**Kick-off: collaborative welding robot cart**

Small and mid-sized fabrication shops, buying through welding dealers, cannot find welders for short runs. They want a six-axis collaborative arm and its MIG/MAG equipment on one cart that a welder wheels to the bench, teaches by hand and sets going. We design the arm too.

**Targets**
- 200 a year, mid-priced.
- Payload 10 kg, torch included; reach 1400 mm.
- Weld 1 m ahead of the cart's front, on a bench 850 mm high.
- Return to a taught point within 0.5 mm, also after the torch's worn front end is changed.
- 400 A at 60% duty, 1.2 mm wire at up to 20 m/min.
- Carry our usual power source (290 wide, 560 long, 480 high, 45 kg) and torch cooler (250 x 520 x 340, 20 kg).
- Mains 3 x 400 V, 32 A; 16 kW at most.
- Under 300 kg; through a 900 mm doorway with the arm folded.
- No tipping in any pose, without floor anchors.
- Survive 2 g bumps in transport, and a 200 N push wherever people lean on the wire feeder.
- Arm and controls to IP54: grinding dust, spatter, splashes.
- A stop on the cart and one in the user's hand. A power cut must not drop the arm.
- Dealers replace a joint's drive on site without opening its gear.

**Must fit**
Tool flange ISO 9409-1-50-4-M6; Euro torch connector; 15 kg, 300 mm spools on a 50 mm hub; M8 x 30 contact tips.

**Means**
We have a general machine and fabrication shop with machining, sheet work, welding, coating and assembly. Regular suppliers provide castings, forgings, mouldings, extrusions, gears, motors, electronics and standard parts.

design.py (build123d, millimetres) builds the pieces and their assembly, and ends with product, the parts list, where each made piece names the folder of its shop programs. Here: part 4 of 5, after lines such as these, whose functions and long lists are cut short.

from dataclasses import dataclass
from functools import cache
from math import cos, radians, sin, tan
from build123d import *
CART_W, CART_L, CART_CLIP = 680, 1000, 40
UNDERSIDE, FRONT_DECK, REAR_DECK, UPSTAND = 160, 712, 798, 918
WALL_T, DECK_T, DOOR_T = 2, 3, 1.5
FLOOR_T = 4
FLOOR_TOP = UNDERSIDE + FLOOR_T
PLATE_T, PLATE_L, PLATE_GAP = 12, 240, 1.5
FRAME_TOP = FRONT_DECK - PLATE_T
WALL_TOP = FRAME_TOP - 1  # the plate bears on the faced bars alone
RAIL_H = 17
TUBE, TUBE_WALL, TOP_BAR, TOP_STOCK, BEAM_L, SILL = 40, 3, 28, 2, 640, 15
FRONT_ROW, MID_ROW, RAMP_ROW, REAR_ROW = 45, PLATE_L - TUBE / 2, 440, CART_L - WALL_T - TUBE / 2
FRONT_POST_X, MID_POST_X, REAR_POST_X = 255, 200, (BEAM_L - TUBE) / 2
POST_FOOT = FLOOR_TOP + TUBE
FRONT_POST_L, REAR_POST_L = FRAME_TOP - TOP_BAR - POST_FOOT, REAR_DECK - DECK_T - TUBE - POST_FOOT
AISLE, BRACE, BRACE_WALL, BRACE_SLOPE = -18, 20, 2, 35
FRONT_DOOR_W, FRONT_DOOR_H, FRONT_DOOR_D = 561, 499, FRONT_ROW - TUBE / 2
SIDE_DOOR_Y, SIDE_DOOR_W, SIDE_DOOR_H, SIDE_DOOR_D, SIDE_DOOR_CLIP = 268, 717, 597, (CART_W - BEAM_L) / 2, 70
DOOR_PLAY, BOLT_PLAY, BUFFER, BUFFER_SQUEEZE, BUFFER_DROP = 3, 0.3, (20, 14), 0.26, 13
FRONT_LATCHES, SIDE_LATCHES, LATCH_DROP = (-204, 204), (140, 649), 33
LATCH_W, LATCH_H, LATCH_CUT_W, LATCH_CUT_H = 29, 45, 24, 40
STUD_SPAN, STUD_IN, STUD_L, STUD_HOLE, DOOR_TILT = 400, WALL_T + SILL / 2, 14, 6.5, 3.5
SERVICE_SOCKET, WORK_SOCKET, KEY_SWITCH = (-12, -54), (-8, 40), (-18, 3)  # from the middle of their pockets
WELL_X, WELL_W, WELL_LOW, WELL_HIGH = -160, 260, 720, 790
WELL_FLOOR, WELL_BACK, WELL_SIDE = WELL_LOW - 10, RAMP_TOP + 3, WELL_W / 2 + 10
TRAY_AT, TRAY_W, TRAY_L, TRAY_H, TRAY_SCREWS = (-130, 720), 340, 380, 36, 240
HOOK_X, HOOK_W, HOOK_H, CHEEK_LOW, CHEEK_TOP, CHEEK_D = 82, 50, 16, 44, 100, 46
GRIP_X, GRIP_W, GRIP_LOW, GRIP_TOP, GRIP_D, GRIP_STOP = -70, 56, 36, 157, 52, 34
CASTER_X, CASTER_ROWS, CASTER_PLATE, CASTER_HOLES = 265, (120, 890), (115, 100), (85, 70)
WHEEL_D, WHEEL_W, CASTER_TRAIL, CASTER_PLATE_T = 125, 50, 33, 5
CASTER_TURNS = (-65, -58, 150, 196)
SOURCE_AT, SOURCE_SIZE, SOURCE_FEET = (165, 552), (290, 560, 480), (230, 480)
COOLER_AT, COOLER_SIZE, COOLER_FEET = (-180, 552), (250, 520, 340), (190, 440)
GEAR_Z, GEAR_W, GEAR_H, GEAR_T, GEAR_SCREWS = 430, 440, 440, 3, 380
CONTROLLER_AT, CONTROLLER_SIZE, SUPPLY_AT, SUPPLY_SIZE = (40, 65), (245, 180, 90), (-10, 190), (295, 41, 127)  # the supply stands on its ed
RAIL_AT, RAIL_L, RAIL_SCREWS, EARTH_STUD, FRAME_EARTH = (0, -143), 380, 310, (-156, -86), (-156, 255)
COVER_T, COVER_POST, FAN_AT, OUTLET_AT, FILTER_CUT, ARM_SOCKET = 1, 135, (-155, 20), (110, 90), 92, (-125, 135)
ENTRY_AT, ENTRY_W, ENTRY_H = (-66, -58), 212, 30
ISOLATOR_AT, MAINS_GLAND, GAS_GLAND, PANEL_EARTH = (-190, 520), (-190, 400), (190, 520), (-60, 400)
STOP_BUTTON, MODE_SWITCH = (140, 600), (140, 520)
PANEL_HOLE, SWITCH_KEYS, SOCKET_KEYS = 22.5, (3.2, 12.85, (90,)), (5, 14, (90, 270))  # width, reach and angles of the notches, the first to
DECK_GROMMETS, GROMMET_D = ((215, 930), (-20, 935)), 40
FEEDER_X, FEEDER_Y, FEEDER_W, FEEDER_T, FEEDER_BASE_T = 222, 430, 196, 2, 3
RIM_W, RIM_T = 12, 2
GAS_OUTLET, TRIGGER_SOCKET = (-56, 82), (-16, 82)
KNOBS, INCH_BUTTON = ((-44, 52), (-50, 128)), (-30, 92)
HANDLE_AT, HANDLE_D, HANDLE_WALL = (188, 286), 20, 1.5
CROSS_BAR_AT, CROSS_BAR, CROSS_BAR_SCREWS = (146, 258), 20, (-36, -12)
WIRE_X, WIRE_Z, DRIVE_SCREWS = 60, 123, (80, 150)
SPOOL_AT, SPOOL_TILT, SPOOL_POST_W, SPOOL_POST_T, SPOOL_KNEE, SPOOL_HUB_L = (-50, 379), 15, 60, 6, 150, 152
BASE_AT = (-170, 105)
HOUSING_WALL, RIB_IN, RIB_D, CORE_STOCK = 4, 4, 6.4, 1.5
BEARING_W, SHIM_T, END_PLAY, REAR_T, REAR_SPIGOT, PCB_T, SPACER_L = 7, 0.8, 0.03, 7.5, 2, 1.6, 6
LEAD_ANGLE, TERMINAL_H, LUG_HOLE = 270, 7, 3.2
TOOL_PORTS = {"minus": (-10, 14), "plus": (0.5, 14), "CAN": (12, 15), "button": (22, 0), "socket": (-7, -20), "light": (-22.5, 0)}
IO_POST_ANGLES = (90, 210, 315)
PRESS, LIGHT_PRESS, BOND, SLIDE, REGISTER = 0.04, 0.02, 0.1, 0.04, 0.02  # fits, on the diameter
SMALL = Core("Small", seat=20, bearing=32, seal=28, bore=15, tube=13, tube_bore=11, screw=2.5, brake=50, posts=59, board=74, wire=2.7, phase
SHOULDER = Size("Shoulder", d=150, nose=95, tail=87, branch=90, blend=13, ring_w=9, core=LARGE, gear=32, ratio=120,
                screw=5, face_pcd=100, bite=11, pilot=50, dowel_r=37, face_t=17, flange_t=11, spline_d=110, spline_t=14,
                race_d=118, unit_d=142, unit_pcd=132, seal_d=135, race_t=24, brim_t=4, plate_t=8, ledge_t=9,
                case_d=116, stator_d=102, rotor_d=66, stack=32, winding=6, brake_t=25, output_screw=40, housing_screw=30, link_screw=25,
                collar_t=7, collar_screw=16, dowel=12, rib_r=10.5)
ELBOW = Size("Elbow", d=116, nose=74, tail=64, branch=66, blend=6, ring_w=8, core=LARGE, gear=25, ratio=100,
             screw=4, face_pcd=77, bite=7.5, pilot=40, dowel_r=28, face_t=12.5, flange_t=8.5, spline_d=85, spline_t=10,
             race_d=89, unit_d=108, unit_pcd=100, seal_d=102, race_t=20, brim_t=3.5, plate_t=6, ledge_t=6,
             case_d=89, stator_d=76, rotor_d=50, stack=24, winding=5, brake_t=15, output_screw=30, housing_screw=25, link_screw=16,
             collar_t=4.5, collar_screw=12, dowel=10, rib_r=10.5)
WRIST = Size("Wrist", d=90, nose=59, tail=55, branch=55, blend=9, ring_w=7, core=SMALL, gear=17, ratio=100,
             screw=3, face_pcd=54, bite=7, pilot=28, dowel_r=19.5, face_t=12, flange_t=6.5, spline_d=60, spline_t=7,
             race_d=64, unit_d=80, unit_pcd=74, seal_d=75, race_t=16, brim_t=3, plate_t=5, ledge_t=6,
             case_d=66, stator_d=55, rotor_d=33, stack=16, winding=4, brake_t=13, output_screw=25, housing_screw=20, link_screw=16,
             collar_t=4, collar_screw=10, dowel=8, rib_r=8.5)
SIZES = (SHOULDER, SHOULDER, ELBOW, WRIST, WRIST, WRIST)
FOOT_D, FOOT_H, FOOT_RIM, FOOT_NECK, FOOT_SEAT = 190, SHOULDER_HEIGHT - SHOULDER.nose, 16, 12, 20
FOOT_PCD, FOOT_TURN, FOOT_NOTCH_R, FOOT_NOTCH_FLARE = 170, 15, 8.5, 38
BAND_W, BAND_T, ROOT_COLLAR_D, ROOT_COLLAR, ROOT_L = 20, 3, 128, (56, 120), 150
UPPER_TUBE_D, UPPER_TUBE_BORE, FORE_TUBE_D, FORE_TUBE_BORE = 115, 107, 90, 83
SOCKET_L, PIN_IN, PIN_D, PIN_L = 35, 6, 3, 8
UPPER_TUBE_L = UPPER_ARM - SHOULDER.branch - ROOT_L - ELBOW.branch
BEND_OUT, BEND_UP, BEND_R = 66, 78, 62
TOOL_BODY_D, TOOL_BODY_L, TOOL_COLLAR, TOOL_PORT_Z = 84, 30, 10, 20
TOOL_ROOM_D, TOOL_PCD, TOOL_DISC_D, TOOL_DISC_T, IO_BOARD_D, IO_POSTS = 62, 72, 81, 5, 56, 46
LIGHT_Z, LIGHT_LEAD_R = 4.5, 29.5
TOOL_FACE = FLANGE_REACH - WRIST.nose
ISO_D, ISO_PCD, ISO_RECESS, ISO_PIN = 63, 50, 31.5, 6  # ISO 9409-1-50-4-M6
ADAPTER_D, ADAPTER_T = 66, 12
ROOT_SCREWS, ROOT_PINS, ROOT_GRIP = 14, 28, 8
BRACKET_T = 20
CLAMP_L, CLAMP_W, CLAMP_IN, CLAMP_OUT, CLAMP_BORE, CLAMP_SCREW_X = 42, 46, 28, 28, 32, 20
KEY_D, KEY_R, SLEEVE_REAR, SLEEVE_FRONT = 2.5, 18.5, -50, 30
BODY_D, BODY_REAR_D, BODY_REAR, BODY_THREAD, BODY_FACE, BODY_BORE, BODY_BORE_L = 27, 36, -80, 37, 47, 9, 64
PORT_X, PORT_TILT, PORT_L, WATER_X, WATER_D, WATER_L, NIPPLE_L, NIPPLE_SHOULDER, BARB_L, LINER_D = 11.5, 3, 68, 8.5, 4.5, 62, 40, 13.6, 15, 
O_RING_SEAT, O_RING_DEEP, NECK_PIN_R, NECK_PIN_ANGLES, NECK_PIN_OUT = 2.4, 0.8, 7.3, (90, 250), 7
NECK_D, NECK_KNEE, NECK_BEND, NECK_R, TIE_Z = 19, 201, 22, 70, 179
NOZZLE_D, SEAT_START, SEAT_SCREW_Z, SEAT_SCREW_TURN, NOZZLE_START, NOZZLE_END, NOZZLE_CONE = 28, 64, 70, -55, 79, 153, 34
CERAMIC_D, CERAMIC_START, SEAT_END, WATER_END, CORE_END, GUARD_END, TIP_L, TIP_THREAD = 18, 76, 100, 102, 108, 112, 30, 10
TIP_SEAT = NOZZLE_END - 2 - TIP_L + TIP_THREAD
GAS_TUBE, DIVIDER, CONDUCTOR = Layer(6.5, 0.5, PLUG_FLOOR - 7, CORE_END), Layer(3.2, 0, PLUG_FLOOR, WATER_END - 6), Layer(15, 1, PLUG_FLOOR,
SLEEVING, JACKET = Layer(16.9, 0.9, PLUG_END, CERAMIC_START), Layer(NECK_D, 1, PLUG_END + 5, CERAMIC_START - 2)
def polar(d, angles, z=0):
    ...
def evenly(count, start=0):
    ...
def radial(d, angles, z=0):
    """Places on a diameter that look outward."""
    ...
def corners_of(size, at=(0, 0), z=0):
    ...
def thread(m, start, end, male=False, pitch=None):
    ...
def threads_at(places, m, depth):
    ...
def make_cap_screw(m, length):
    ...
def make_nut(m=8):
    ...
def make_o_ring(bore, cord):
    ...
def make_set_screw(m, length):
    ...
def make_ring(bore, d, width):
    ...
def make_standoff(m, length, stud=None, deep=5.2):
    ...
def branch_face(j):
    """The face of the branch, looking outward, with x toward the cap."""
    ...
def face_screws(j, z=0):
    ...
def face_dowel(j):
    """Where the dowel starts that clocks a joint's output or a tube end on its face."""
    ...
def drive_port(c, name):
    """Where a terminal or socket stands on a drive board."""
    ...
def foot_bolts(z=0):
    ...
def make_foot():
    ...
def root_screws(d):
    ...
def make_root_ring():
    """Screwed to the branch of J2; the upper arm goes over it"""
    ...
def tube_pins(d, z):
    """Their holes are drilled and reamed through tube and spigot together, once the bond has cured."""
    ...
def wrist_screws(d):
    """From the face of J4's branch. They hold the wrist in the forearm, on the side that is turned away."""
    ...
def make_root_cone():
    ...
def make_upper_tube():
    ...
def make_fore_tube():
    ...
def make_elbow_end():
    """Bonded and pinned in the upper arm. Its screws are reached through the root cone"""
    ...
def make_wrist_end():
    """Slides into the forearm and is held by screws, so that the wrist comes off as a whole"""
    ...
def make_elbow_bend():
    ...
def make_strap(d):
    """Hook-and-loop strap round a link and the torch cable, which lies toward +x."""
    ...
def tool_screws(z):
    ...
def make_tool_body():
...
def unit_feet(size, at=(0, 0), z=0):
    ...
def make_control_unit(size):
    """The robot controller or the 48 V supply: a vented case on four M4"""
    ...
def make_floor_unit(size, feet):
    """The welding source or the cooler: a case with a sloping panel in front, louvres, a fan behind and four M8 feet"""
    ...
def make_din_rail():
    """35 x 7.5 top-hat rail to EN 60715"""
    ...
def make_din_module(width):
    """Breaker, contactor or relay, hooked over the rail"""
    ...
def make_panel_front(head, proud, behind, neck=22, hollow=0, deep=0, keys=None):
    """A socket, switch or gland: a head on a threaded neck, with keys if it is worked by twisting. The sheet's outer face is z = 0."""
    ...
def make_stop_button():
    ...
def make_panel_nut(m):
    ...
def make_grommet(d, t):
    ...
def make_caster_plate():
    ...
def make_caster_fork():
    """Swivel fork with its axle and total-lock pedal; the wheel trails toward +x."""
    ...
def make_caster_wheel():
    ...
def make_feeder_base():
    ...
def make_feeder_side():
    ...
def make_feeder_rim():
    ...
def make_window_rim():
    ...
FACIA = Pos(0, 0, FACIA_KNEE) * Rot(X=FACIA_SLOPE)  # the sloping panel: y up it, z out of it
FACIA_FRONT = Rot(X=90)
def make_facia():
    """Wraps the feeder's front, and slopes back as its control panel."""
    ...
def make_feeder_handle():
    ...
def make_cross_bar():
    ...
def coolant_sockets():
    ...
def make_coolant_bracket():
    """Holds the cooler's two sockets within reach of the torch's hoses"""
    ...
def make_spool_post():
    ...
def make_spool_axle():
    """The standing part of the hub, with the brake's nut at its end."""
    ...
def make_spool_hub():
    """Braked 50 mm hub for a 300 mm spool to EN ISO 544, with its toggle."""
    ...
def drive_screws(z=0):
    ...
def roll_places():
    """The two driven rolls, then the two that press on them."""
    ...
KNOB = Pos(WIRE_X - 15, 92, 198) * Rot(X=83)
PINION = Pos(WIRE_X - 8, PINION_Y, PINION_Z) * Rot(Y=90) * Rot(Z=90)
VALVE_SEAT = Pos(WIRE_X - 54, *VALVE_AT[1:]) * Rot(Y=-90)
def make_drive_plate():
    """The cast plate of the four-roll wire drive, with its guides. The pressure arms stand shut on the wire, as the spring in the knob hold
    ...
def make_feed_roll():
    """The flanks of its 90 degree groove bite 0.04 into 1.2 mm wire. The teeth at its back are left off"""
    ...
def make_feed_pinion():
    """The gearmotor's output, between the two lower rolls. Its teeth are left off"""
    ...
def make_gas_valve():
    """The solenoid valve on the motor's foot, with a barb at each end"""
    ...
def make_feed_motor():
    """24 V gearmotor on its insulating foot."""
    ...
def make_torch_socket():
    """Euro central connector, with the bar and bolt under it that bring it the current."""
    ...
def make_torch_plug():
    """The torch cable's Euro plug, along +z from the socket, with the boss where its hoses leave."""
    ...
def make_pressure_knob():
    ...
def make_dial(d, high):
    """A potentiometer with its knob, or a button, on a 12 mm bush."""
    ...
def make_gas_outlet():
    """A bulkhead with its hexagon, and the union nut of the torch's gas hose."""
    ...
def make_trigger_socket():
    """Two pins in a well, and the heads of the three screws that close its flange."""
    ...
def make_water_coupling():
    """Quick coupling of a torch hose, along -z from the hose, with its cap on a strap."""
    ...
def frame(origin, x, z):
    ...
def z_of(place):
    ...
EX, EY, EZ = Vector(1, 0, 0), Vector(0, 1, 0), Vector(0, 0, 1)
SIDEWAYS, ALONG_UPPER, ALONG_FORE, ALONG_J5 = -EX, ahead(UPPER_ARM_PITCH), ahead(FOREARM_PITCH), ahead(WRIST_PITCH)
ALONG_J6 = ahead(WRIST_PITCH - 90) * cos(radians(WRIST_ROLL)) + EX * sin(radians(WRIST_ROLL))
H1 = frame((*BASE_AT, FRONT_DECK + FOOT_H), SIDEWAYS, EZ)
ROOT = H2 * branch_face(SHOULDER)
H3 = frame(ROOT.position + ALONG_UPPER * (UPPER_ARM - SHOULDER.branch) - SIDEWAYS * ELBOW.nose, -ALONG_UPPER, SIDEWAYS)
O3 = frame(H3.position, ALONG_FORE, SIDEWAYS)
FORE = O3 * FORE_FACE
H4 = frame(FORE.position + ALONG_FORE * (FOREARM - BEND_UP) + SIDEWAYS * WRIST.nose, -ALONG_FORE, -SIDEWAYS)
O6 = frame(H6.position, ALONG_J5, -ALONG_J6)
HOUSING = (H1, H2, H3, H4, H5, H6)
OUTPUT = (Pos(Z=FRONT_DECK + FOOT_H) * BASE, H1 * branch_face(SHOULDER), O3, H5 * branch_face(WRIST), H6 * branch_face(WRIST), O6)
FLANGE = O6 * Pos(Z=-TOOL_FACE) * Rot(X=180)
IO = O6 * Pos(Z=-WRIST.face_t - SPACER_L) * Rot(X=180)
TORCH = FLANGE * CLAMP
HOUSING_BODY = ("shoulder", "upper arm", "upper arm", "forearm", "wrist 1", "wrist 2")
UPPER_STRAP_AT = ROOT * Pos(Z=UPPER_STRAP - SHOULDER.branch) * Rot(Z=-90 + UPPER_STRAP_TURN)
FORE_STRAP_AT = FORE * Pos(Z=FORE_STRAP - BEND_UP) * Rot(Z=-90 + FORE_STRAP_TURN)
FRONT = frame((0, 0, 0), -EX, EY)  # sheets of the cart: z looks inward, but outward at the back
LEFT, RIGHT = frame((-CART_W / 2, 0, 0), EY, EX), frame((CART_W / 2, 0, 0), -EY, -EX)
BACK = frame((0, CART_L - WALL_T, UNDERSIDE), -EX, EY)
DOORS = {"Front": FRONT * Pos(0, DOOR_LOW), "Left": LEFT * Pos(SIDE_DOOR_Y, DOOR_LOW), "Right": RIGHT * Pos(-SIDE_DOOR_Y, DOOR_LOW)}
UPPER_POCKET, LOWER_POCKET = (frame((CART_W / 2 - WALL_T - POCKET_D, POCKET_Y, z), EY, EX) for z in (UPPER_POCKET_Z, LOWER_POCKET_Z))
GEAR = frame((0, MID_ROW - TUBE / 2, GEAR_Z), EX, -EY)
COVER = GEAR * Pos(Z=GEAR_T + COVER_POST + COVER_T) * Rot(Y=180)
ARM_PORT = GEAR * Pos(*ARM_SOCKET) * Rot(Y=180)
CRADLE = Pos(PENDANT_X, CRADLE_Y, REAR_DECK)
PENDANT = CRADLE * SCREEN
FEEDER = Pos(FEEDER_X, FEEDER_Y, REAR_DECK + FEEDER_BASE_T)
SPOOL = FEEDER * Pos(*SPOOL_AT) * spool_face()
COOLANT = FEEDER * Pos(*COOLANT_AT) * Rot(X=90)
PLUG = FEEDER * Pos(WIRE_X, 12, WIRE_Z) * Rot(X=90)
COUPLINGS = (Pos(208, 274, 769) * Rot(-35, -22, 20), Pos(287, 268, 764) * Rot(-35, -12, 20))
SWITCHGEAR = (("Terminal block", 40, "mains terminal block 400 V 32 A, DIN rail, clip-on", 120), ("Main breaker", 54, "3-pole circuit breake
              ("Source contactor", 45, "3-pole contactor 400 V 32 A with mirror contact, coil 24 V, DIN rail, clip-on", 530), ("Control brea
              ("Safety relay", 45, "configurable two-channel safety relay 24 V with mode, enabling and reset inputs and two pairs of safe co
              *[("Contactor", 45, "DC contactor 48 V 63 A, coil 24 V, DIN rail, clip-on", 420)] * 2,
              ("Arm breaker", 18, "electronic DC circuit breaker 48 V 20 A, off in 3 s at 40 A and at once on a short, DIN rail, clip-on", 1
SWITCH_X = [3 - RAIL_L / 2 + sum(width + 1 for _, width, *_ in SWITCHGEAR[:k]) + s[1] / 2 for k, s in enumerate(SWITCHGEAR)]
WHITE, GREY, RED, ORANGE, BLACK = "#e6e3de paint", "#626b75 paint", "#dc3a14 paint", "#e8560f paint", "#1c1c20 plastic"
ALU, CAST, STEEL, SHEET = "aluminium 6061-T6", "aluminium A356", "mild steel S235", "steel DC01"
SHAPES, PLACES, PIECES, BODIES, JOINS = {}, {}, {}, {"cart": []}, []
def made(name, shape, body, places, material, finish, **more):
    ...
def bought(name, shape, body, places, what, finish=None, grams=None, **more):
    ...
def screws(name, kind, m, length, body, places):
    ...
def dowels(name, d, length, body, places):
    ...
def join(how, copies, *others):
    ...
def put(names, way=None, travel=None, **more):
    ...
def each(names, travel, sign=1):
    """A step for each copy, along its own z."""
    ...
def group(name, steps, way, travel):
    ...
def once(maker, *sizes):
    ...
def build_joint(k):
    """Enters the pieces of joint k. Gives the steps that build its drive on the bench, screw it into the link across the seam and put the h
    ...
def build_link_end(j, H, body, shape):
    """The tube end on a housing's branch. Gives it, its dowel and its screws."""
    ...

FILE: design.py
def build_arm():
    stacks, known = zip(*(build_joint(k) for k in range(6)))
    j = SHOULDER
    foot = made("Foot", make_foot(), "cart", OUTPUT[0], ALU, WHITE)
    foot_pins = dowels("Foot dowel", 8, 16, "cart", [OUTPUT[0] * p for p in polar(FOOT_PCD, (0, 180), -FOOT_H - 8)])
    foot_screws = screws("Foot bolt, thread lock", "ISO4762", 8, 30, "cart", [OUTPUT[0] * p for p in foot_bolts(FOOT_SEAT - FOOT_H)])
    ring = made("Root ring", make_root_ring(), "upper arm", ROOT, ALU, "aluminium")
    ring_pin = dowels("Shoulder dowel", j.screw, j.dowel, "upper arm", ROOT * face_dowel(j))
    ring_screws = screws("Shoulder link screw, thread lock", "ISO4762", j.screw, j.link_screw, "upper arm", [ROOT * p for p in face_screws(j, j.link_screw - j.bite)])
    cone = made("Root cone", make_root_cone(), "upper arm", ROOT, ALU, WHITE)
    cone_screws = screws("Root screw, thread lock", "ISO10642", 5, 16, "upper arm", [ROOT * p for p in root_screws(j.d - 2 * BAND_T - 0.4)])
    band = bought("Sealing band", make_ring(j.d - 2 * BAND_T, j.d, BAND_W - 0.4), "upper arm", ROOT * Pos(Z=0.2), "flat sealing band 20 x 3 EPDM for a 144 mm seat", "#777d8a rubber", 32, material="rubber EPDM")
    upper = made("Upper arm tube", make_upper_tube(), "upper arm", ROOT * Pos(Z=ROOT_L), ALU, WHITE)
    upper_end, upper_dowel, upper_screws = build_link_end(ELBOW, H3, "upper arm", make_elbow_end())
    upper_pins = dowels("Tube pin", PIN_D, PIN_L, "upper arm", [ROOT * p for z in (UPPER_TUBE_L - PIN_IN, PIN_IN) for p in tube_pins(UPPER_TUBE_D - 2 * PIN_L, ROOT_L + z)])
    bend = made("Elbow bend", make_elbow_bend(), "forearm", O3, CAST, WHITE)
    fore = made("Forearm tube", make_fore_tube(), "forearm", FORE, ALU, WHITE)
    fore_end, fore_dowel, fore_screws = build_link_end(WRIST, H4, "forearm", make_wrist_end())
    fore_pins = dowels("Tube pin", PIN_D, PIN_L, "forearm", [FORE * p for p in tube_pins(FORE_TUBE_D - 2 * PIN_L, PIN_IN)])
    wrist_fixing = screws("Forearm screw, thread lock", "ISO10642", 4, 10, "forearm", [H4 * branch_face(WRIST) * p for p in wrist_screws(FORE_TUBE_D - 0.5)])
    join("press", ["Arm plate-1"], foot_pins), join("press", ring, ring_pin)
    join("clamp", band, cone)  # the band is 138 across when free, and holds by its own stretch
    join("glue", upper, cone, upper_end), join("glue", fore, bend), join("press", upper, upper_pins), join("press", upper_end, upper_pins[:2]), join("press", cone, upper_pins[2:]), join("press", fore + bend, fore_pins)

    body = made("Tool body", make_tool_body(), "tool", O6, ALU, "aluminium")
    light = bought("Light ring", make_ring(WRIST.d - 4.4 + BOND, WRIST.d - 0.6, 2.9), "tool", O6 * Pos(Z=-LIGHT_Z - 1.45), "self-adhesive LED light band 3.3 V, silicone", "#3a3f48 rubber", 3, material="silicone")
    port = dict(threads=[thread(8, (0, 0, 0), (0, 0, -10), True, 1)])
    button = bought("Teach button", make_tool_port(False), "tool", O6 * radial(TOOL_BODY_D - 6, [0], -TOOL_PORT_Z)[0], "push button M8 x 1, IP67", "blackened steel", 4, **port)
    socket = bought("Tool socket", make_tool_port(True), "tool", O6 * radial(TOOL_BODY_D - 6, [110], -TOOL_PORT_Z)[0], "M8 panel socket, 4-pole: 24 V 0.6 A and two inputs", BLACK, 4, **port)
    io_posts = [IO * p for p in polar(IO_POSTS, IO_POST_ANGLES)]
    spacers = bought("Small spacer", None, "tool", [p * Pos(Z=-SPACER_L) for p in io_posts], None)
    board = made("Tool board", make_io_board(), "tool", IO, "FR4", "#1d5c34 plastic")
    board_screws = screws("Small board screw, thread lock", "ISO4762", SMALL.screw, 6, "tool", [p * Pos(Z=PCB_T) for p in io_posts])
    face = made("Tool flange", make_tool_flange(), "tool", FLANGE, ALU, "aluminium")
    face_fixing = screws("Flange screw, thread lock", "ISO4762", 3, 8, "tool", [FLANGE * p for p in tool_screws(TOOL_BODY_L - TOOL_FACE + TOOL_DISC_T - 3)])
    join("glue", light, body)
    tool_steps = [put(body), put(light, in_place="opened"), *(put(p, ALONG_J6, 30) for p in (spacers, board, board_screws)), *each(button + socket, 20), put(face, ALONG_J6, 20), put(face_fixing, ALONG_J6, 30)]

    fore_link = [put(fore), put(bend, -ALONG_FORE, 50), *each(fore_pins, 12)]
    upper_link = [put(upper), put(upper_end, ALONG_UPPER, 50), put(cone, -ALONG_UPPER, 50), *each(upper_pins, 12), put(upper_dowel, ALONG_UPPER, 20)]
    outer_arm = [*tool_steps, *stacks[5], *stacks[4], *stacks[3], *group("wrist tube end", [put(fore_end), put(fore_dowel, ALONG_FORE, 20)], -ALONG_FORE, 20), put(fore_screws, -ALONG_FORE, 70),
                 *group("forearm link", fore_link, -ALONG_FORE, 60), *each(wrist_fixing, 15), *stacks[2], *group("upper arm link", upper_link, -ALONG_UPPER, 20), put(upper_screws, -ALONG_UPPER, UPPER_TUBE_L + ROOT_L + 20)]
    arm = [put(foot), *stacks[0], *stacks[1], *group("root ring", [put(ring), put(ring_pin, -ALONG_UPPER, 20)], ALONG_UPPER, 20), put(ring_screws, ALONG_UPPER, 50),
           *group("outer arm", outer_arm, ALONG_UPPER, 40), *each(cone_screws, 20), put(band, in_place="opened")]
    return [put(foot_pins, EZ, 20), *group("arm", arm, EZ, 30), *(put([n], path=[[0, 0, 32], list(Plane(OUTPUT[0] * p).x_dir * 40)]) for n, p in zip(foot_screws, foot_bolts()))], known


def build_torch():
    down, along, tip, across, nose = ALONG_J6, z_of(TORCH), z_of(TORCH * NOZZLE), Plane(FLANGE).y_dir, TORCH * NOZZLE
    pin = dowels("Flange dowel", ISO_PIN, 14, "tool", FLANGE * Pos(ISO_PCD / 2, 0, -6))
    adapter = made("Torch adapter", make_adapter(), "tool", FLANGE, ALU, "aluminium")
    adapter_screws = screws("Adapter screw, thread lock", "ISO4762", 6, 16, "tool", [FLANGE * p for p in polar(ISO_PCD, evenly(4, 45), ADAPTER_T - 5)])
    bracket = made("Torch bracket", make_bracket(), "tool", FLANGE, ALU, "aluminium")
    root_pins = dowels("Bracket dowel", 4, 10, "tool", [FLANGE * p for p in polar(ROOT_PINS, (0, 180), ADAPTER_T - 5)])
    root = screws("Bracket screw, thread lock", "ISO4762", 6, 16, "tool", [FLANGE * p * Rot(X=180) for p in polar(ROOT_SCREWS, (0, 180), ADAPTER_T - ROOT_GRIP)])
    clamp = made("Torch clamp", make_clamp(), "tool", TORCH, ALU, "aluminium")
    tongue = screws("Tongue screw, thread lock", "ISO4762", 4, 16, "tool", [FLANGE * p for p in tongue_screws(4 - BRACKET_T / 2)])
    lap_pins = dowels("Bracket dowel", 4, 10, "tool", [TORCH * p for p in tongue_pins(-5)])
    pinch = screws("Clamp screw, thread lock", "ISO4762", 4, 30, "tool", [TORCH * p for p in clamp_screws(6 - CLAMP_W / 2)])
    join("press", adapter, pin, root_pins), join("press", clamp, lap_pins)
    mount = [put(adapter), put(pin, -down, 20), put(root_pins, down, 20), put(bracket, down, 20), put(root, -down, 30)]

    nut_thread, nozzle_thread = ((0, 0, BODY_THREAD), (0, 0, BODY_FACE)), ((0, 0, NOZZLE_START + 3), (0, 0, SEAT_END))
    body = made("Torch body", make_torch_body(), "tool", TORCH, "brass C360", "brass", threads=[thread(BODY_D, *nut_thread, True, 1.5), thread(10, (0, 0, BODY_REAR), (0, 0, BODY_REAR + 12), False, 1), *threads_at(water_ports(), 6, 8)])
    sleeve = made("Insulating sleeve", make_insulating_sleeve(), "tool", TORCH, "phenolic laminate", BLACK)
    collar = made("Torch collar", make_collar(), "tool", TORCH, ALU, "aluminium")
    key = dowels("Collar dowel", KEY_D, 10, "tool", TORCH * Pos(-KEY_R, 0, -CLAMP_L / 2 - 6))
    pins = dowels("Neck dowel", 3, 12, "tool", [TORCH * p * Pos(Z=NECK_PIN_OUT - 12) for p in neck_pins()])
    seals = bought("Water O-ring", make_o_ring(WATER_D, 1), "tool", [TORCH * p * Pos(Z=-O_RING_DEEP / 2) for p in water_seats()], f"ORING {WATER_D}x1", material="rubber FKM")
    seals += bought("Gas O-ring", make_o_ring(6, 1), "tool", TORCH * Pos(Z=BODY_FACE - O_RING_DEEP / 2), "ORING 6x1", material="rubber FKM")
    nipples = bought("Water nipple", make_water_nipple(), "tool", [TORCH * p for p in water_ports()], "hose nipple M6 with thread sealant", "brass", 3, threads=[thread(6, (0, 0, 0), (0, 0, -6), True)])
    nipples += bought("Cable nipple", make_cable_nipple(), "tool", TORCH * Pos(Z=BODY_REAR) * Rot(X=180), "crimp nipple M10 x 1 with shoulder for a water-cooled torch cable, with sealing thread lock", "brass", 22, threads=[thread(10, (0, 0, 0), (0, 0, -10), True, 1)])
    handle = made("Torch handle", make_torch_handle(), "tool", TORCH, "acetal (POM)", BLACK)
    grip_screw = bought("Handle screw", make_cap_screw(4, 10), "tool", [TORCH * p for p in handle_screw(44)], "nylon socket cap screw M4 x 10", BLACK, 0.3, material="PA6", threads=[thread(4, (0, 0, 0), (0, 0, -10), True)])
    boot = bought("Cable boot", make_cable_boot(), "tool", TORCH, "ribbed bend relief for a 30 mm torch cable", "#1c1c20 rubber", 60, material="rubber CR")
    join("glue", sleeve, body, collar), join("press", collar, key), join("press", body, pins), join("clamp", clamp, sleeve), join("press", boot, handle)
    stock = [put(body), put(pins, along, 20), put(sleeve, along, 110), put(collar, along, 100), put(key, along, 20)]

    gas = made("Gas tube", make_neck(GAS_TUBE), "tool", TORCH, "copper", "copper")
    dividers = made("Water divider", make_neck(DIVIDER), "tool", [TORCH * Pos(Y=side * (GAS_TUBE.d + DIVIDER.d) / 2) for side in (-1, 1)], "copper", "copper")
    conductor = made("Neck conductor", make_neck(CONDUCTOR), "tool", TORCH, "copper", "copper")
    plug = made("Neck plug", make_neck_plug(), "tool", TORCH, "brass C360", "brass")
    holder = made("Tip holder", make_tip_holder(), "tool", nose, "copper", "copper", threads=[thread(8, (0, 0, TIP_SEAT), (0, 0, TIP_SEAT - TIP_THREAD - 1))])
    nut = made("Torch nut", make_torch_nut(), "tool", TORCH, "phenolic laminate", BLACK, threads=[thread(BODY_D, *nut_thread, False, 1.5)])
    bush = made("Neck bush", make_neck_bush(), "tool", TORCH, "phenolic laminate", BLACK)
    sleeving = bought("Neck sleeving", make_neck(SLEEVING), "tool", TORCH, "PTFE sleeving 15 x 17", "#f0efe8 plastic", 20, material="PTFE", flexible=True)
    neck = made("Torch neck", make_neck(JACKET), "tool", TORCH, "stainless steel 304", "stainless steel")
    ferrule = made("Neck ferrule", make_ferrule(), "tool", TORCH, "brass C360", "nickel")
    insulator = bought("Nozzle insulator", make_nozzle_insulator(), "tool", nose * Pos(Z=CERAMIC_START), "ground alumina tube 15 x 18 x 32", "#f0efe8 plastic", 9, material="alumina ceramic")
    seat = made("Nozzle seat", make_nozzle_seat(), "tool", nose, "brass C360", "nickel", threads=[thread(24, *nozzle_thread, True, 1.5)])
    seat_screw = bought("Seat screw", make_set_screw(4, 4), "tool", [nose * p for p in radial(NECK_D + 8, [SEAT_SCREW_TURN], SEAT_SCREW_Z)], "ISO4026 M4x4")
    guard = bought("Spatter guard", make_spatter_guard(), "tool", nose, "ceramic spatter guard 15 x 22 x 12", "#f0efe8 plastic", 7, material="alumina ceramic")
    contact = made("Contact tip", make_contact_tip(), "tool", nose * Pos(Z=TIP_SEAT), "copper", "copper", threads=[thread(8, (0, 0, -2), (0, 0, -TIP_THREAD), True)])
    nozzle = made("Gas nozzle", make_nozzle(), "tool", nose, "copper", "chrome", threads=[thread(24, *nozzle_thread, False, 1.5)])
    tie = bought("Cable tie", make_cable_tie(), "tool", TORCH * Pos(Z=TIE_Z), "cable tie 3 x 100", BLACK, 0.3, material="PA6")
    join("solder", gas + conductor, plug, holder), join("solder", dividers, plug), join("solder", neck, ferrule)  # silver solder, before any plastic goes on
    join("glue", bush, plug, ferrule), join("glue", insulator, conductor, seat), join("tie", tie, neck)
    jacket = [put(neck), put(ferrule, -along, 30), put(sleeving, in_place="threaded"), put(bush, -along, 30), put(nut, -along, 30)]
    swan = [put(gas), put(dividers[:1], -across, 10), put(dividers[1:], across, 10), put(conductor, along=gas[0]), put(plug, -along, 30), put(holder, tip, 30),
            {"group": "jacket", "steps": jacket}, put(["@jacket"], along=conductor[0]),
            put(insulator, tip, 70), put(seat, tip, 70), *each(seat_screw, 10), put(guard, tip, 40), put(contact, tip, 20), put(nozzle, tip, 90), put(tie, in_place="tied")]

    upper = bought("Upper arm strap", make_strap(ROOT_COLLAR_D), "upper arm", UPPER_STRAP_AT, "hook-and-loop strap 50 x 600", "#1c1c20 fabric", 40, material="fabric")
    fore = bought("Forearm strap", make_strap(FORE_TUBE_D), "forearm", FORE_STRAP_AT, "hook-and-loop strap 50 x 450", "#1c1c20 fabric", 30, material="fabric")
    join("tie", upper, ["Root cone-1"]), join("tie", fore, ["Forearm tube-1"])  # closed by hooks and loops
    return [*group("torch mount", mount, down, 20), put(adapter_screws, down, 20), *group("clamp", [put(clamp), put(lap_pins, -across, 20)], across, 30), put(tongue, -across, 25), *group("torch stock", stock, -along, 90), put(pinch, -across, 40),
            put(seals, along, 10), *group("neck", swan, along, 50), *each(nipples, 25), put(handle, -along, 100), *each(grip_screw, 20), put(boot, -along, 30), put(upper, in_place="wound"), put(fore, in_place="wound")]


def panel_part(name, shape, place, sheet, what, finish, grams, m=22, reach=42, onward=(), threads=()):
    """A socket, switch or gland that a nut clamps in a sheet. Gives its steps."""
    part = bought(name, shape, "cart", place, what, finish, grams, threads=[thread(m, (0, 0, 0), (0, 0, -sheet - 8), True, 1.5 if m > 12 else 1), *threads])
    nut = bought(f"Panel nut M{m}", make_panel_nut(m), "cart", place * Pos(Z=-sheet - 4), f"thin lock nut M{m}", "zinc steel", m / 3, threads=[thread(m, (0, 0, 0), (0, 0, 4), False, 1.5 if m > 12 else 1)])
    return [put(part, z_of(place), 50), put(nut, path=[list(z_of(place) * -reach), *onward])]


def bolted(name, places, t, **way_in):
    """M5 screws through sheets that are t thick together, each with its nut. Gives their steps."""
    way, heads = z_of(places[0]), screws(name, "ISO7380", 5, 12, "cart", places)
    return [put(heads, **way_in) if way_in else put(heads, way, 20), put(bought("Small nut", make_nut(5), "cart", [p * Pos(Z=-t) * Rot(X=180) for p in places], "ISO4032 M5"), -way, 20)]

def build_cart():
    welded = lambda name, shape, places, material=STEEL: made(name, shape, "cart", places, material, GREY)
    low, top, high = FLOOR_TOP + TUBE / 2, FRAME_TOP - TOP_BAR / 2, REAR_DECK - DECK_T - TUBE / 2
    upright = lambda x, y, length, face: frame((x, y, POST_FOOT + length / 2), EZ, face)
    floor = welded("Floor", make_floor(), Pos(Z=UNDERSIDE))
    beams = welded("Cross beam", make_cross_beam(), [Pos(0, y, z) for y, z in ((FRONT_ROW, low), (MID_ROW, low), (REAR_ROW, low), (REAR_ROW, high), (RAMP_ROW, high))])
    caps = welded("Beam cap", make_beam_cap(), [beam * Rot(Y=turn) * Pos(Z=BEAM_L / 2 - TUBE_WALL) for beam in PLACES["Cross beam"][2:] for turn in (-90, 90)])
    front = welded("Front post", make_front_post(), [upright(x, FRONT_ROW, FRONT_POST_L, -EY) for x in (-FRONT_POST_X, FRONT_POST_X)])
    mid = welded("Mid post", make_mid_post(), [upright(x, MID_ROW, FRONT_POST_L, -EY) for x in (-MID_POST_X, MID_POST_X)])
    rear = welded("Rear post", make_rear_post(), [upright(x, REAR_ROW, REAR_POST_L, EY) for x in (-REAR_POST_X, REAR_POST_X)])
    tops = welded("Top beam", make_top_beam(), [Pos(0, y, top) for y in (FRONT_ROW, MID_ROW)])
    ties = welded("Top tie", make_top_tie(), [Pos(x, (FRONT_ROW + MID_ROW) / 2, top) * Rot(Z=90) for x in (-REAR_POST_X, REAR_POST_X)])
    spine = welded("Spine", make_spine(), Pos(AISLE, (MID_ROW + REAR_ROW) / 2, low) * Rot(Z=90))
    brace = welded("Brace", make_brace(), Pos(AISLE, PLATE_L, top) * Rot(Z=90) * Rot(Y=BRACE_SLOPE))
    middles = {"Front": 0, "Left": SIDE_DOOR_W / 2, "Right": -SIDE_DOOR_W / 2}
    sills = welded("Door sill", make_sill(), [DOORS[side] * Pos(x, -SILL / 2, STUD_IN) * Rot(X=-90) for side, x in middles.items()])
    left, right = welded("Left wall", make_left_wall(), LEFT, SHEET), welded("Right wall", make_right_wall(), RIGHT, SHEET)
    rails = welded("Front rail", make_front_rail(), [FRONT * Pos(0, z) for z in (UNDERSIDE + RAIL_H / 2, WALL_TOP - RAIL_H / 2)], SHEET)
    pockets = welded("Upper pocket", make_upper_pocket(), UPPER_POCKET, SHEET) + welded("Lower pocket", make_lower_pocket(), LOWER_POCKET, SHEET)
    deck = welded("Deck", make_deck(), Pos(Z=REAR_DECK - DECK_T))
    well = made("Ramp well", make_well(), "cart", Pos(X=WELL_X), SHEET, "#1c1c20 paint")
    cheeks = made("Well cheek", make_well_cheek(), "cart", [frame((WELL_X + x, 0, 0), EY, EX) for x in (-WELL_SIDE - DOOR_T, WELL_SIDE)], SHEET, "#1c1c20 paint")
    join("weld", spine, floor, beams[1:3]), join("weld", brace, spine, tops[1:]), join("weld", cheeks, well, deck)
    join("weld", floor, beams[:3], sills, left, right, rails[:1]), join("weld", front, beams[:1], tops[:1]), join("weld", mid, beams[1:2], tops[1:]), join("weld", rear, beams[2:4])
    join("weld", ties, tops), join("weld", rails, left, right), join("weld", right, pockets), join("weld", deck, left, right, beams[3:], well)
    for k, beam in enumerate(beams[2:]):
        join("weld", [beam], caps[2 * k:2 * k + 2])
    steps = [put(floor), put(beams[:3], EZ, 50), put(spine, EZ, 50), put(sills, EZ, 30), put(front + mid + rear, EZ, 50), put(tops + beams[3:4], EZ, 50), put(ties, EZ, 50), put(brace, EY + EZ, 50), *each(caps[:4], 40), put(left, -EX, 80),
             *group("right wall", [put(right), put(pockets, -EX, 30)], EX, 80), put(rails, -EY, 30), *group("deck", [put(deck), put(beams[4:], -EZ, 50), *each(caps[4:], 40), put(well, -EZ, 50), put(cheeks, -EZ, 50)], EZ, 250)]
    for posts, places in ((mid, [GEAR * p for p in gear_screws()]), (rear[::-1], [BACK * p for p in rear_screws()])):
        nuts = bought("Rivet nut", once(make_rivet_nut), "cart", places, "rivet nut M6, thin head, knurled", "zinc steel", 4, threads=[thread(6, (0, 0, -6), (0, 0, -14))])
        join("crimp", posts[:1], nuts[::2]), join("crimp", posts[1:], nuts[1::2]), steps.extend(each(nuts, 30))

    for k, (place, turn) in enumerate(zip(caster_places(), CASTER_TURNS)):
        what, swivel = "swivel caster 125 x 50 with polyurethane tread and total-lock brake, 300 kg", place * Rot(Z=turn)
        caster = bought("Caster plate", once(make_caster_plate), "cart", place, what, "zinc steel", 550) + bought("Caster fork", once(make_caster_fork), f"fork {k + 1}", swivel, what, "zinc steel", 950)
        caster += bought("Caster wheel", once(make_caster_wheel), f"wheel {k + 1}", swivel * Pos(CASTER_TRAIL, 0, WHEEL_D / 2 - UNDERSIDE) * Rot(X=90), what, "#45434a plastic", 650)
        steps.append(put(caster, -EZ, 30))
        bolts, side = [place * p for p in corners_of(CASTER_HOLES)], place.position.X / CASTER_X
        way_in = [[0, 0, 25], [-150 * side, 0, 0], [0, 0, 45], [0, -250, 0]] if k < 2 else [[0, 0, 70], [200 * side, 0, 0]]
        steps.append(put(screws("Hexagon bolt, thread lock", "ISO4017", 8, 16, "cart", [p * Pos(Z=FLOOR_T) for p in bolts]), path=way_in))
        for p in bolts:
            steps.append(put(bought("Nut", make_nut(), "cart", p * Pos(Z=-CASTER_PLATE_T) * Rot(X=180), "ISO4032 M8"), path=[[0, 0, -7.4], list((p.position - place.position) * 2)]))

    for name, spot, pocket, shape, what, finish, grams in (
            ("Service socket", SERVICE_SOCKET, UPPER_POCKET, make_panel_front(44, 22, 16, keys=SWITCH_KEYS), "RJ45 panel socket M22 with cap", BLACK, 40),
            ("Work socket", WORK_SOCKET, LOWER_POCKET, make_panel_front(40, 56, 16, keys=SOCKET_KEYS), "welding socket 50-70, 400 A, with two keys and rubber cap", BLACK, 160),
            ("Key switch", KEY_SWITCH, LOWER_POCKET, make_panel_front(30, 18, 16, keys=SWITCH_KEYS), "key reset switch M22, 24 V", "chrome", 60)):
        steps += panel_part(name, shape, pocket * Pos(-spot[0], spot[1], DOOR_T), DOOR_T, what, finish, grams)
    steps += panel_part("Emergency stop button", make_stop_button(), LEFT * Pos(*STOP_BUTTON) * Rot(Y=180), WALL_T, "emergency stop button M22, two NC contacts", "#c8281e plastic", 70, reach=220)
    steps += panel_part("Mode switch", make_panel_front(30, 18, 40, keys=SWITCH_KEYS), LEFT * Pos(*MODE_SWITCH) * Rot(Y=180), WALL_T,
                        "key selector switch M22, teach or automatic, key free in both, one NO and one NC contact", "chrome", 70, reach=220)

    gear = made("Gear plate", make_gear_plate(), "cart", GEAR, STEEL, "#1c1c20 paint")
    controls, face = [put(gear)], GEAR * Pos(Z=GEAR_T)
    for name, size, spot, what, grams in (("Robot controller", CONTROLLER_SIZE, CONTROLLER_AT, "robot controller 48 V with CAN, EtherCAT, safety inputs and 24 V output", 3000),
                                          ("Power supply", SUPPLY_SIZE, SUPPLY_AT, "power supply 230 V to 48 V 42 A 2000 W, with two fans", 2000)):
        unit = bought(name, make_control_unit(size), "cart", face * Pos(*spot), what, "#2a2c31 paint", grams, threads=threads_at([p * Rot(X=180) for p in unit_feet(size)], 4, 8))
        controls += [put(unit, -EY, 30), put(screws("Unit screw, thread lock", "ISO7380", 4, 8, "cart", [GEAR * p * Rot(X=180) for p in unit_feet(size, spot)]), EY, 20)]
    rail = bought("DIN rail", make_din_rail(), "cart", face * Pos(*RAIL_AT), "DIN rail 35 x 7.5", "zinc steel", 110)
    controls += [put(rail, -EY, 20), *bolted("Sheet screw, thread lock", [face * Pos(x, RAIL_AT[1], 1) for x in (-RAIL_SCREWS / 2, RAIL_SCREWS / 2)], GEAR_T + 1), *bolted("Earth stud", [face * Pos(*EARTH_STUD)], GEAR_T)]
    for (name, width, what, grams), x in zip(SWITCHGEAR, SWITCH_X):
        module = bought(name, once(make_din_module, width), "cart", face * Pos(x, RAIL_AT[1]), what, "#55585e plastic", grams)
        join("snap", module, rail), controls.append(put(module, -EY, 20))
    entry = bought("Cable entry", make_cable_entry(), "cart", face * Pos(*ENTRY_AT), "snap-in membrane cable entry plate for 10 cables, IP65", "black rubber", 50, material="TPE")
    coupling = ((0, 0, 7), (0, 0, 16))
    controls += [put(entry, -EY, 20), *panel_part("Arm socket", make_arm_socket(), ARM_PORT, GEAR_T, "keyed M23 hybrid panel socket, 48 V 30 A and four signal poles", "nickel", 60, threads=[thread(23, *coupling, True, 1)])]
    posts = bought("Cover standoff, thread lock", make_standoff(6, COVER_POST, 16, 12), "cart", [GEAR * p for p in gear_screws(GEAR_T)], f"steel hexagon standoff M6 x {COVER_POST}, male-female", "zinc steel", 92,
                   threads=[thread(6, (0, 0, 0), (0, 0, -16), True), thread(6, (0, 0, COVER_POST), (0, 0, COVER_POST - 12))])
    cover = made("Gear cover", make_gear_cover(), "cart", COVER, SHEET, "#1c1c20 paint")
    filters = bought("Filter fan", make_filter(45), "cart", COVER * on_cover(FAN_AT), "snap-in filter fan 92 x 92, 24 V 4 W, 50 m3/h, IP54", BLACK, 230, material="PC-ABS")
    filters += bought("Outlet filter", make_filter(10), "cart", COVER * on_cover(OUTLET_AT), "snap-in outlet filter 92 x 92, IP54", BLACK, 70, material="PC-ABS")
    cover_screws = screws("Cover screw, thread lock", "ISO7380", 6, 10, "cart", [COVER * p * Rot(X=180) for p in gear_screws()])
    arm_plug = bought("Arm plug", make_arm_plug(), "cart", ARM_PORT, "keyed M23 hybrid plug with cable clamp, 48 V 30 A and four signal poles", "nickel", 110, threads=[thread(23, *coupling, False, 1)])
    join("snap", entry, gear), join("snap", filters, cover)
    steps += [*bolted("Earth stud", [Pos(*FRAME_EARTH, FLOOR_TOP)], FLOOR_T, path=[[0, 0, 70], [0, CART_L, 0]]), *group("controls", controls, -EY, 260), put(posts, -EY, 20),
              *group("cover", [put(cover), put(filters, -EY, 60)], -EY, 220), put(cover_screws, -EY, 20)]
    for name, at, size, feet, way, what, finish, grams in (
            ("Welding source", SOURCE_AT, SOURCE_SIZE, SOURCE_FEET, 1, "pulse MIG welding source 400 A 60%, 3 x 400 V 14 kVA", "#d5d5d8 paint", 45000),
            ("Torch cooler", COOLER_AT, COOLER_SIZE, COOLER_FEET, -1, "torch water cooler 230 V 260 W with pump, tank, fan and flow switch", "#2a2c31 paint", 20000)):
        unit = bought(name, make_floor_unit(size, feet), "cart", Pos(*at, FLOOR_TOP), what, finish, grams, threads=threads_at([p * Rot(X=180) for p in corners_of(feet)], 8, 20))
        steps += [put(unit, path=[[0, 0, 25], [420 * way, 0, 0]]), put(screws("Unit bolt, thread lock", "ISO4017", 8, 20, "cart", [p * Rot(X=180) for p in corners_of(feet, at, UNDERSIDE)]), -EZ, 25)]

    plate = made("Arm plate", make_arm_plate(), "cart", Pos(Z=FRAME_TOP), STEEL, GREY)
    steps += [put(plate, EZ, 30), put(screws("Plate screw, thread lock", "ISO10642", 8, 25, "cart", plate_screws(FRONT_DECK - 0.1)), EZ, 30)]
    grommets = bought("Grommet", make_grommet(GROMMET_D, DECK_T), "cart", [Pos(x, y, REAR_DECK) for x, y in DECK_GROMMETS], "rubber grommet 40", "black rubber", 8, material="rubber EPDM")
    pan = made("Hose tray", make_hose_tray(), "cart", Pos(*TRAY_AT, REAR_DECK), SHEET, "#4a5058 paint")
    cradle = made("Pendant cradle", make_cradle(), "cart", CRADLE, SHEET, "#33353a paint")
    stay = made("Cradle stay", make_cradle_stay(), "cart", CRADLE, SHEET, "#33353a paint")
    hooks = made("Cradle hook", make_cradle_hook(), "cart", [PENDANT * Pos(X=x) for x in (-HOOK_X, HOOK_X)], SHEET, "#33353a paint")
    what = "hand-held 10 inch teach pendant 24 V with emergency stop, three-position enabling switch and 5 m cable"
    pendant = bought("Teach pendant", make_pendant(), "cart", PENDANT, what, "#26282d plastic", 1200)
    pendant += bought("Pendant emergency stop button", make_pendant_stop(), "cart", PENDANT * Pos(GRIP_X, GRIP_TOP, -GRIP_STOP) * Rot(X=-90), what, "#c8281e plastic", 30)
    pendant += bought("Enabling switch", make_enabling_switch(), "cart", PENDANT * Pos(GRIP_X, (GRIP_LOW + GRIP_TOP) / 2, -GRIP_D) * Rot(X=180), what, "black rubber", 20)
    join("snap", grommets, deck), join("weld", cradle, stay, hooks), join("rests", pendant[:1], cradle, hooks)
    steps += panel_part("Pendant gland", make_panel_front(22, 18, 10, 16, 8.2), Pos(X=WELL_X) * well_hole(), DOOR_T, "cable gland M16 with clamp", BLACK, 8, 16)
    steps += [put(grommets, EZ, 15), put(pan, EZ, 30), *group("cradle", [put(cradle), put(stay, EY, 30), put(hooks, z_of(PENDANT), 30)], EZ, 30),
              *(step for spots, t in ((cradle_screws(), WALL_T), (tray_screws(), DOOR_T)) for step in bolted("Sheet screw, thread lock", [Pos(x, y, REAR_DECK + t) for x, y in spots], DECK_T + t)),
              put(pendant, path=[list(Plane(PENDANT).y_dir * (HOOK_H + 1)), list(z_of(PENDANT) * 2 * GRIP_D)])]

    closing, beam_ends = [], (RAMP_ROW - SIDE_DOOR_Y, REAR_ROW - 8 - SIDE_DOOR_Y)
    buffers = {"Front": ("Front door buffer", FRONT_DOOR_D, (-FRONT_POST_X, FRONT_POST_X)), "Left": ("Side door buffer", SIDE_DOOR_D, beam_ends), "Right": ("Side door buffer", SIDE_DOOR_D, [-x for x in beam_ends])}
    for side, shape, height, latches in (("Front", make_front_door(), FRONT_DOOR_H, FRONT_LATCHES), ("Left", make_left_door(), SIDE_DOOR_H, SIDE_LATCHES), ("Right", make_right_door(), SIDE_DOOR_H, [-x for x in SIDE_LATCHES])):
        place, hinge, inward = DOORS[side], Plane(DOORS[side]).x_dir, z_of(DOORS[side])
        panel = made(f"{side} door", shape, "cart", place, SHEET, RED)
        studs = bought("Door stud", once(make_door_stud), "cart", [place * p for p in door_studs(middles[side])], f"flanged weld pin 5 x {STUD_L}", RED, 2, material=STEEL)
        name, depth, spots = buffers[side]
        pads = bought(name, once(make_door_buffer, depth), "cart", [place * Pos(x, height - BUFFER_DROP, DOOR_T) for x in spots],
                      f"self-adhesive EPDM foam pad {BUFFER[0]} x {BUFFER[1]} x {buffer_t(depth)}", "black rubber", 1, material="foam")
        closing += [{"group": f"{side} door", "steps": [put(panel), put(studs, EZ, 20), put(pads, inward, 20)]}, put([f"@{side} door"], turn={"at": list(place.position - EZ * STUD_L / 2), "axis": list(hinge), "angle": -DOOR_TILT}, path=[list(EZ * (STUD_L + 1)), list(inward * -60)])]
        join("weld", studs, panel), join("glue", pads, panel)
        for x in latches:
            seat = place * Pos(x, height - LATCH_DROP)
            latch = bought("Door latch", once(make_latch), "cart", seat, "flush slide latch 29 x 45, snap-in", "#8b8d8c plastic", 14, material="PA6")
            closing.append(put(latch, turn={"at": list((seat * Pos(0, LATCH_CUT_H / 2, -2)).position), "axis": list(hinge), "angle": 45}, path=[list((inward + EZ) * -30)]))
            join("snap", latch, panel)
    back = [put(made("Rear panel", make_rear_panel(), "cart", BACK, SHEET, RED))]
    outside = lambda at: BACK * Pos(*at, WALL_T)
    back += panel_part("Main isolator", make_panel_front(64, 30, 40, keys=SWITCH_KEYS), outside(ISOLATOR_AT), WALL_T, "main isolator switch 3-pole 400 V 40 A, M22", "#c8281e plastic", 180)
    back += panel_part("Cable gland", make_panel_front(34, 26, 12, 25, 16), outside(MAINS_GLAND), WALL_T, "cable gland M25 with clamp", BLACK, 20, 25)
    back += panel_part("Cable gland", None, outside(GAS_GLAND), WALL_T, None, BLACK, 20, 25)
    back += bolted("Earth stud", [outside(PANEL_EARTH)], WALL_T)
    closing += [*group("rear panel", back, EY, 80), put(screws("Panel screw, thread lock", "ISO7380", 6, 16, "cart", [BACK * p for p in rear_screws(WALL_T)]), EY, 20)]
    return steps, [put(arm_plug, EY, 30), *closing]


def build_feeder():
    part = lambda name, shape, places, material=SHEET: made(name, shape, "cart", places, material, ORANGE)
    upright = lambda x: FEEDER * frame((x, 0, 0), EY, EX)
    inner = FEEDER_W / 2 - FEEDER_T
    base = part("Feeder base", make_feeder_base(), FEEDER)
    sides = part("Feeder side", make_feeder_side(), [upright(-FEEDER_W / 2), upright(inner)])
    rims = part("Feeder rim", make_feeder_rim(), [upright(-inner), upright(inner - RIM_W)], STEEL)
    windows = part("Window rim", make_window_rim(), [upright(-inner), upright(inner - RIM_W)], STEEL)
    facia = part("Feeder facia", make_facia(), FEEDER)
    handle = part("Feeder handle", make_feeder_handle(), FEEDER * Pos(0, *HANDLE_AT), STEEL)
    BAR = FEEDER * Pos(0, *CROSS_BAR_AT) * Rot(X=28.5)
    bar = part("Cross bar", make_cross_bar(), BAR, STEEL)
    post = part("Spool post", make_spool_post(), FEEDER * Pos(*SPOOL_AT), STEEL)
    bracket = part("Coolant bracket", make_coolant_bracket(), COOLANT)
    for k in (0, 1):
        join("weld", sides[k:k + 1], rims[k:k + 1], windows[k:k + 1], base, handle, bar)
    join("weld", rims, facia), join("weld", base, post, facia, bracket)
    steps = [put(base), put(post, EZ, 30), put(facia, EZ, 30), *group("left side", [put(sides[:1]), put([rims[0], windows[0]], EX, 20)], -EX, 30), put(handle + bar, EX, 30),
             *group("right side", [put(sides[1:]), put([rims[1], windows[1]], -EX, 20)], EX, 30), put(bracket, EZ, 30), *each(screws("Unit screw, thread lock", "ISO7380", 4, 8, "cart", [BAR * Pos(x, 0, CROSS_BAR / 2) for x in CROSS_BAR_SCREWS]), 15)]

    what = "four-roll wire drive with DC motor 24 V 80 W, gearbox to 400 rpm, gas valve and Euro socket"
    drive = bought("Feed motor", make_feed_motor(), "cart", FEEDER, what, BLACK, 2400, threads=[*threads_at(drive_screws(), 4, 12), *threads_at([VALVE_SEAT], 6, 10)])
    stem = (WIRE_X, 50, WIRE_Z), (WIRE_X, 60, WIRE_Z)
    drive += bought("Drive plate", make_drive_plate(), "cart", FEEDER, what, "#9a9894 paint", 700, threads=[*threads_at([KNOB], 10, 10), thread(12, *stem, False, 1)])
    drive += bought("Feed pinion", make_feed_pinion(), "feed pinion", FEEDER * PINION, what, "steel", 25)
    for k, place in enumerate(roll_places()):
        drive += bought("Feed roll", once(make_feed_roll), f"feed roll {k + 1}", FEEDER * place, what, "steel", 90)
    drive += bought("Gas valve", make_gas_valve(), "cart", FEEDER, what, "brass", 160, threads=[thread(6, VALVE_SEAT.position, (VALVE_SEAT * Pos(Z=-8)).position, True)])
    drive += bought("Torch socket", make_torch_socket(), "cart", FEEDER, what, "brass", 380, threads=[thread(12, *stem, True, 1), thread(30, (WIRE_X, 12, WIRE_Z), (WIRE_X, -2, WIRE_Z), True, 2)])
    drive += bought("Pressure knob", make_pressure_knob(), "cart", FEEDER * KNOB, what, BLACK, 80, threads=[thread(10, (0, 0, 0), (0, 0, -10), True)])
    what = "braked spool hub 50 mm for 15 kg spools"
    hub = bought("Spool axle", make_spool_axle(), "cart", SPOOL, what, BLACK, 240, threads=[thread(10, (0, 0, 0), (0, 0, 22))]) + bought("Spool hub", make_spool_hub(), "spool hub", SPOOL, what, BLACK, 180)
    inside = dict(reach=16, onward=[[0, 50, -45]])
    for spot in KNOBS:
        steps += panel_part("Feeder dial", make_dial(40, 20), FEEDER * FACIA * Pos(*spot), FEEDER_T, "potentiometer 5k with knob, M12 bush", BLACK, 30, 12, **inside)
    steps += panel_part("Inch button", make_dial(22, 14), FEEDER * FACIA * Pos(*INCH_BUTTON), FEEDER_T, "push button M12, 24 V", "#e6e3de plastic", 10, 12, **inside)
    steps += panel_part("Gas outlet", make_gas_outlet(), FEEDER * FACIA_FRONT * Pos(*GAS_OUTLET), FEEDER_T, "brass bulkhead gas coupling M12", "brass", 45, 12, 16, [[0, 60, 0]])
    steps += panel_part("Trigger socket", make_trigger_socket(), FEEDER * FACIA_FRONT * Pos(*TRIGGER_SOCKET), FEEDER_T, "2-pole torch control socket M22", BLACK, 25, 22, 60)
    steps += [put(drive, path=[[0, 0, 4], [0, 260, 0], [0, 0, 300]]), put(screws("Drive screw, thread lock", "ISO10642", 4, 12, "cart", [FEEDER * p for p in drive_screws(-FEEDER_BASE_T)]), -EZ, 20),
              put(hub, z_of(SPOOL), 30), *each(screws("Hub bolt, thread lock", "ISO4017", 10, 25, "cart", SPOOL * Pos(Z=-SPOOL_POST_T) * Rot(X=180)), 30)]
    for place in coolant_sockets():
        steps += panel_part("Coolant socket", make_panel_front(22, 26, 22, 12, 5), COOLANT * place, FEEDER_BASE_T, "brass bulkhead water coupling M12", "brass", 45, 12, 22)
    plug = bought("Torch plug", make_torch_plug(), "cart", PLUG, "Euro torch plug of a 3 m water-cooled cable", "#2a2a2e plastic", 380, threads=[thread(30, (0, 0, 0), (0, 0, 14), False, 2)])
    bolts = screws("Hexagon bolt, thread lock", "ISO4017", 8, 16, "cart", [Pos(x, y, REAR_DECK + FEEDER_BASE_T) for x, y in feeder_bolts()])
    nuts = bought("Nut", None, "cart", [Pos(x, y, REAR_DECK - DECK_T) * Rot(X=180) for x, y in feeder_bolts()], None)
    couplings = [bought(f"{flow} coupling", once(make_water_coupling), f"{flow.lower()} coupling", place, f"water quick coupling, {flow.lower()}, with cap", colour, 30)
                 for flow, colour, place in zip(("Return", "Supply"), ("#d4202c plastic", "#2a55c0 plastic"), COUPLINGS)]
    return [*group("feeder", steps, EZ, 30), put(bolts, EZ, 25), put(nuts, -EZ, 20), put(plug, -EY, 30), *(put(c, EZ, 40) for c in couplings)]


# ================================================================ cables and hoses
RED_WIRE, BLACK_WIRE, SIGNALS, EARTH, CORD, HOSE = "#c0281e rubber", "#1c1c20 rubber", "#5a3f9c rubber", "#8fb32a rubber", "#55585e rubber", "#3f74c4 plastic"
BEND = 3.4  # bend radius of a lead, in diameters
WELD_CABLE_D = 16  # 70 mm2, for 400 A at 60%


def on(body, place, *points):
    return [(body, (place * Pos(*p)).position) for p in points]


def lead(d, finish, corners):
    """A lead laid straight from corner to corner. A corner is (body, point), or a point on the cart."""
    corners = [c if isinstance(next(iter(c)), str) else ("cart", c) for c in corners]
    points = [Vector(p) for _, p in corners]
    ways = [(b - a).normalized() for a, b in zip(points, points[1:])]
    stations = [(corners[0][0], points[0], ways[0])]
    for (body, _), p, a, b in zip(corners[1:], points[1:], ways, ways[1:]):
        half = radians(a.get_angle(b)) / 2
        run, crown = BEND * d * tan(half), BEND * d * (1 / cos(half) - 1)
        stations += [(body, p - a * run, a), (body, p + (b - a).normalized() * crown, a + b), (body, p + b * run, b)] if half > 0.2 else [(body, p, a + b)]
    stations.append((corners[-1][0], points[-1], ways[-1]))
    return {"d": d, "finish": finish, "through": [[body, list(p), list(way.normalized())] for body, p, way in stations]}


def hose(d, finish, stations):
    """A hose that hangs free through (body, point) or (body, point, direction); a bare point is on the cart."""
    stations = [s if isinstance(next(iter(s)), str) else ("cart", s) for s in stations]
    points = [Vector(s[1]) for s in stations]
    chords = [b - a for a, b in zip(points, points[1:])]
    free = [a * (b.length / a.length) + b * (a.length / b.length) for a, b in zip([chords[0], *chords], [*chords, chords[-1]])]
    return {"d": d, "finish": finish, "through": [[s[0], list(p), list((Vector(s[2]) if len(s) > 2 else way).normalized())] for s, p, way in zip(stations, points, free)]}


def through_place(body, place, sign=1):
    return body, place.position, z_of(place) * sign


def over_board(j):
    return j.board_low + PCB_T + TERMINAL_H


def riser(j, d):
    """The radius at which a lead climbs between motor and housing."""
    return min(j.d / 2 - HOUSING_WALL - d / 2 - 0.6, j.case_d / 2 + 9)


def bus_port(side, can):
    return ("minus", "plus", can)[side + 1]


def by_tube(k, side, d):
    """From the board of joint k into its cable tube. side: -1, 0 or 1 for 0 V, 48 V and the four cores of CAN and the two safe lines."""
    j, y = SIZES[k], side * (d + 0.2)
    return on(HOUSING_BODY[k], HOUSING[k], (*drive_port(j.core, bus_port(side, "inner CAN")), over_board(j)), (0, y, over_board(j)), (0, y, j.board_low - 5 * d))


def by_branch(k, side, d):
    """From the board of joint k down its notch and into the branch."""
    j, y = SIZES[k], side * (d + 0.2)
    r = riser(j, d)
    return on(HOUSING_BODY[k], HOUSING[k], (*drive_port(j.core, bus_port(side, "outer CAN")), over_board(j)), (r, y, over_board(j)), (r, y, j.nose), (j.branch + 2, y, j.nose))


def bus(k, side):
    """The corners of one wire of the harness section that feeds joint k, or the tool for k = 6."""
    d = SIZES[min(k, 5)].core.wire
    y = side * (d + 0.2)
    if k == 0:
        return [("cart", Vector(*BASE_AT, FRONT_DECK + FOOT_SEAT) - EY * y), *on("cart", H1, (0, y, 0)), *by_tube(0, side, d)[::-1]]
    if k == 1:
        return by_branch(0, side, d) + by_tube(1, side, d)[::-1]
    if k == 3:
        return by_tube(2, side, d) + on("forearm", O3, (0, y, 0), (0, y, 34 - BEND_OUT), (34, y, -BEND_OUT), (BEND_UP, y, -BEND_OUT)) + by_branch(3, side, d)[::-1]
    if k == 6:
        level = PCB_T + TERMINAL_H
        return by_tube(5, side, d) + on("tool", IO, (y, 0, -WRIST.face_t - SPACER_L), (y, 0, level), (*TOOL_PORTS[bus_port(side, "CAN")], level))
    return (by_branch if k == 2 else by_tube)(k - 1, side, d) + by_branch(k, side, d)[::-1]


def joint_leads(k):
    """Motor phases, brake and encoder of joint k. The plugs and lugs at their ends are left off"""
    j, body, H = SIZES[k], HOUSING_BODY[k], HOUSING[k]
    c, top, phase, thin = j.core, over_board(j) - 1, j.core.phase, 1.5
    leads, r = [], riser(j, phase)
    for side, name in zip((-1, 0, 1), "UVW"):
        x, z = side * 0.53 * phase, j.lead_z + phase * (-0.3 if side else 0.6)
        leads.append(lead(phase, ("#c0281e rubber", "#e0b020 rubber", "#2a55c0 rubber")[side], on(body, H, (x, 2.5 - j.stator_d / 2, z), (x, -r, z), (side * (phase + 0.2), -r, top), (*drive_port(c, name), top))))
    for name, start, z in (("brake", c.brake / 2, j.brake_top - 4), ("encoder", c.posts / 2 + 1.5, j.head_low + 3)):
        port = Vector(*drive_port(c, name))
        out, r = port.normalized(), max(c.board / 2 + 2.5, start + 8)
        leads.append(lead(thin, CORD, on(body, H, out * start + EZ * z, out * r + EZ * z, out * r + EZ * top, port + EZ * top)))
    return leads

def arm_cables():
    wires = [lead(SIZES[min(k, 5)].core.wire, finish, bus(k, side)) for k in range(1, 7) for side, finish in ((-1, BLACK_WIRE), (0, RED_WIRE), (1, SIGNALS))]
    level, inner_end = PCB_T + 3, TOOL_BODY_D / 2 - 13
    socket = lead(2.5, CORD, on("tool", IO, Vector(inner_end, 0, level).rotate(Axis.Z, -110), (*TOOL_PORTS["socket"], level)))
    low = LIGHT_Z - WRIST.face_t - SPACER_L
    button, light = [(inner_end, 0, level), (*TOOL_PORTS["button"], level)], [(2.2 - WRIST.d / 2, 0, low), (-LIGHT_LEAD_R, 0, low), (-LIGHT_LEAD_R, 0, level), (*TOOL_PORTS["light"], level)]
    pairs = [lead(1, finish, on("tool", IO * Pos(Y=y), *way)) for way in (button, light) for y, finish in ((-0.55, BLACK_WIRE), (0.55, RED_WIRE))]
    return [*wires, *(wire for k in range(6) for wire in joint_leads(k)), socket, *pairs]
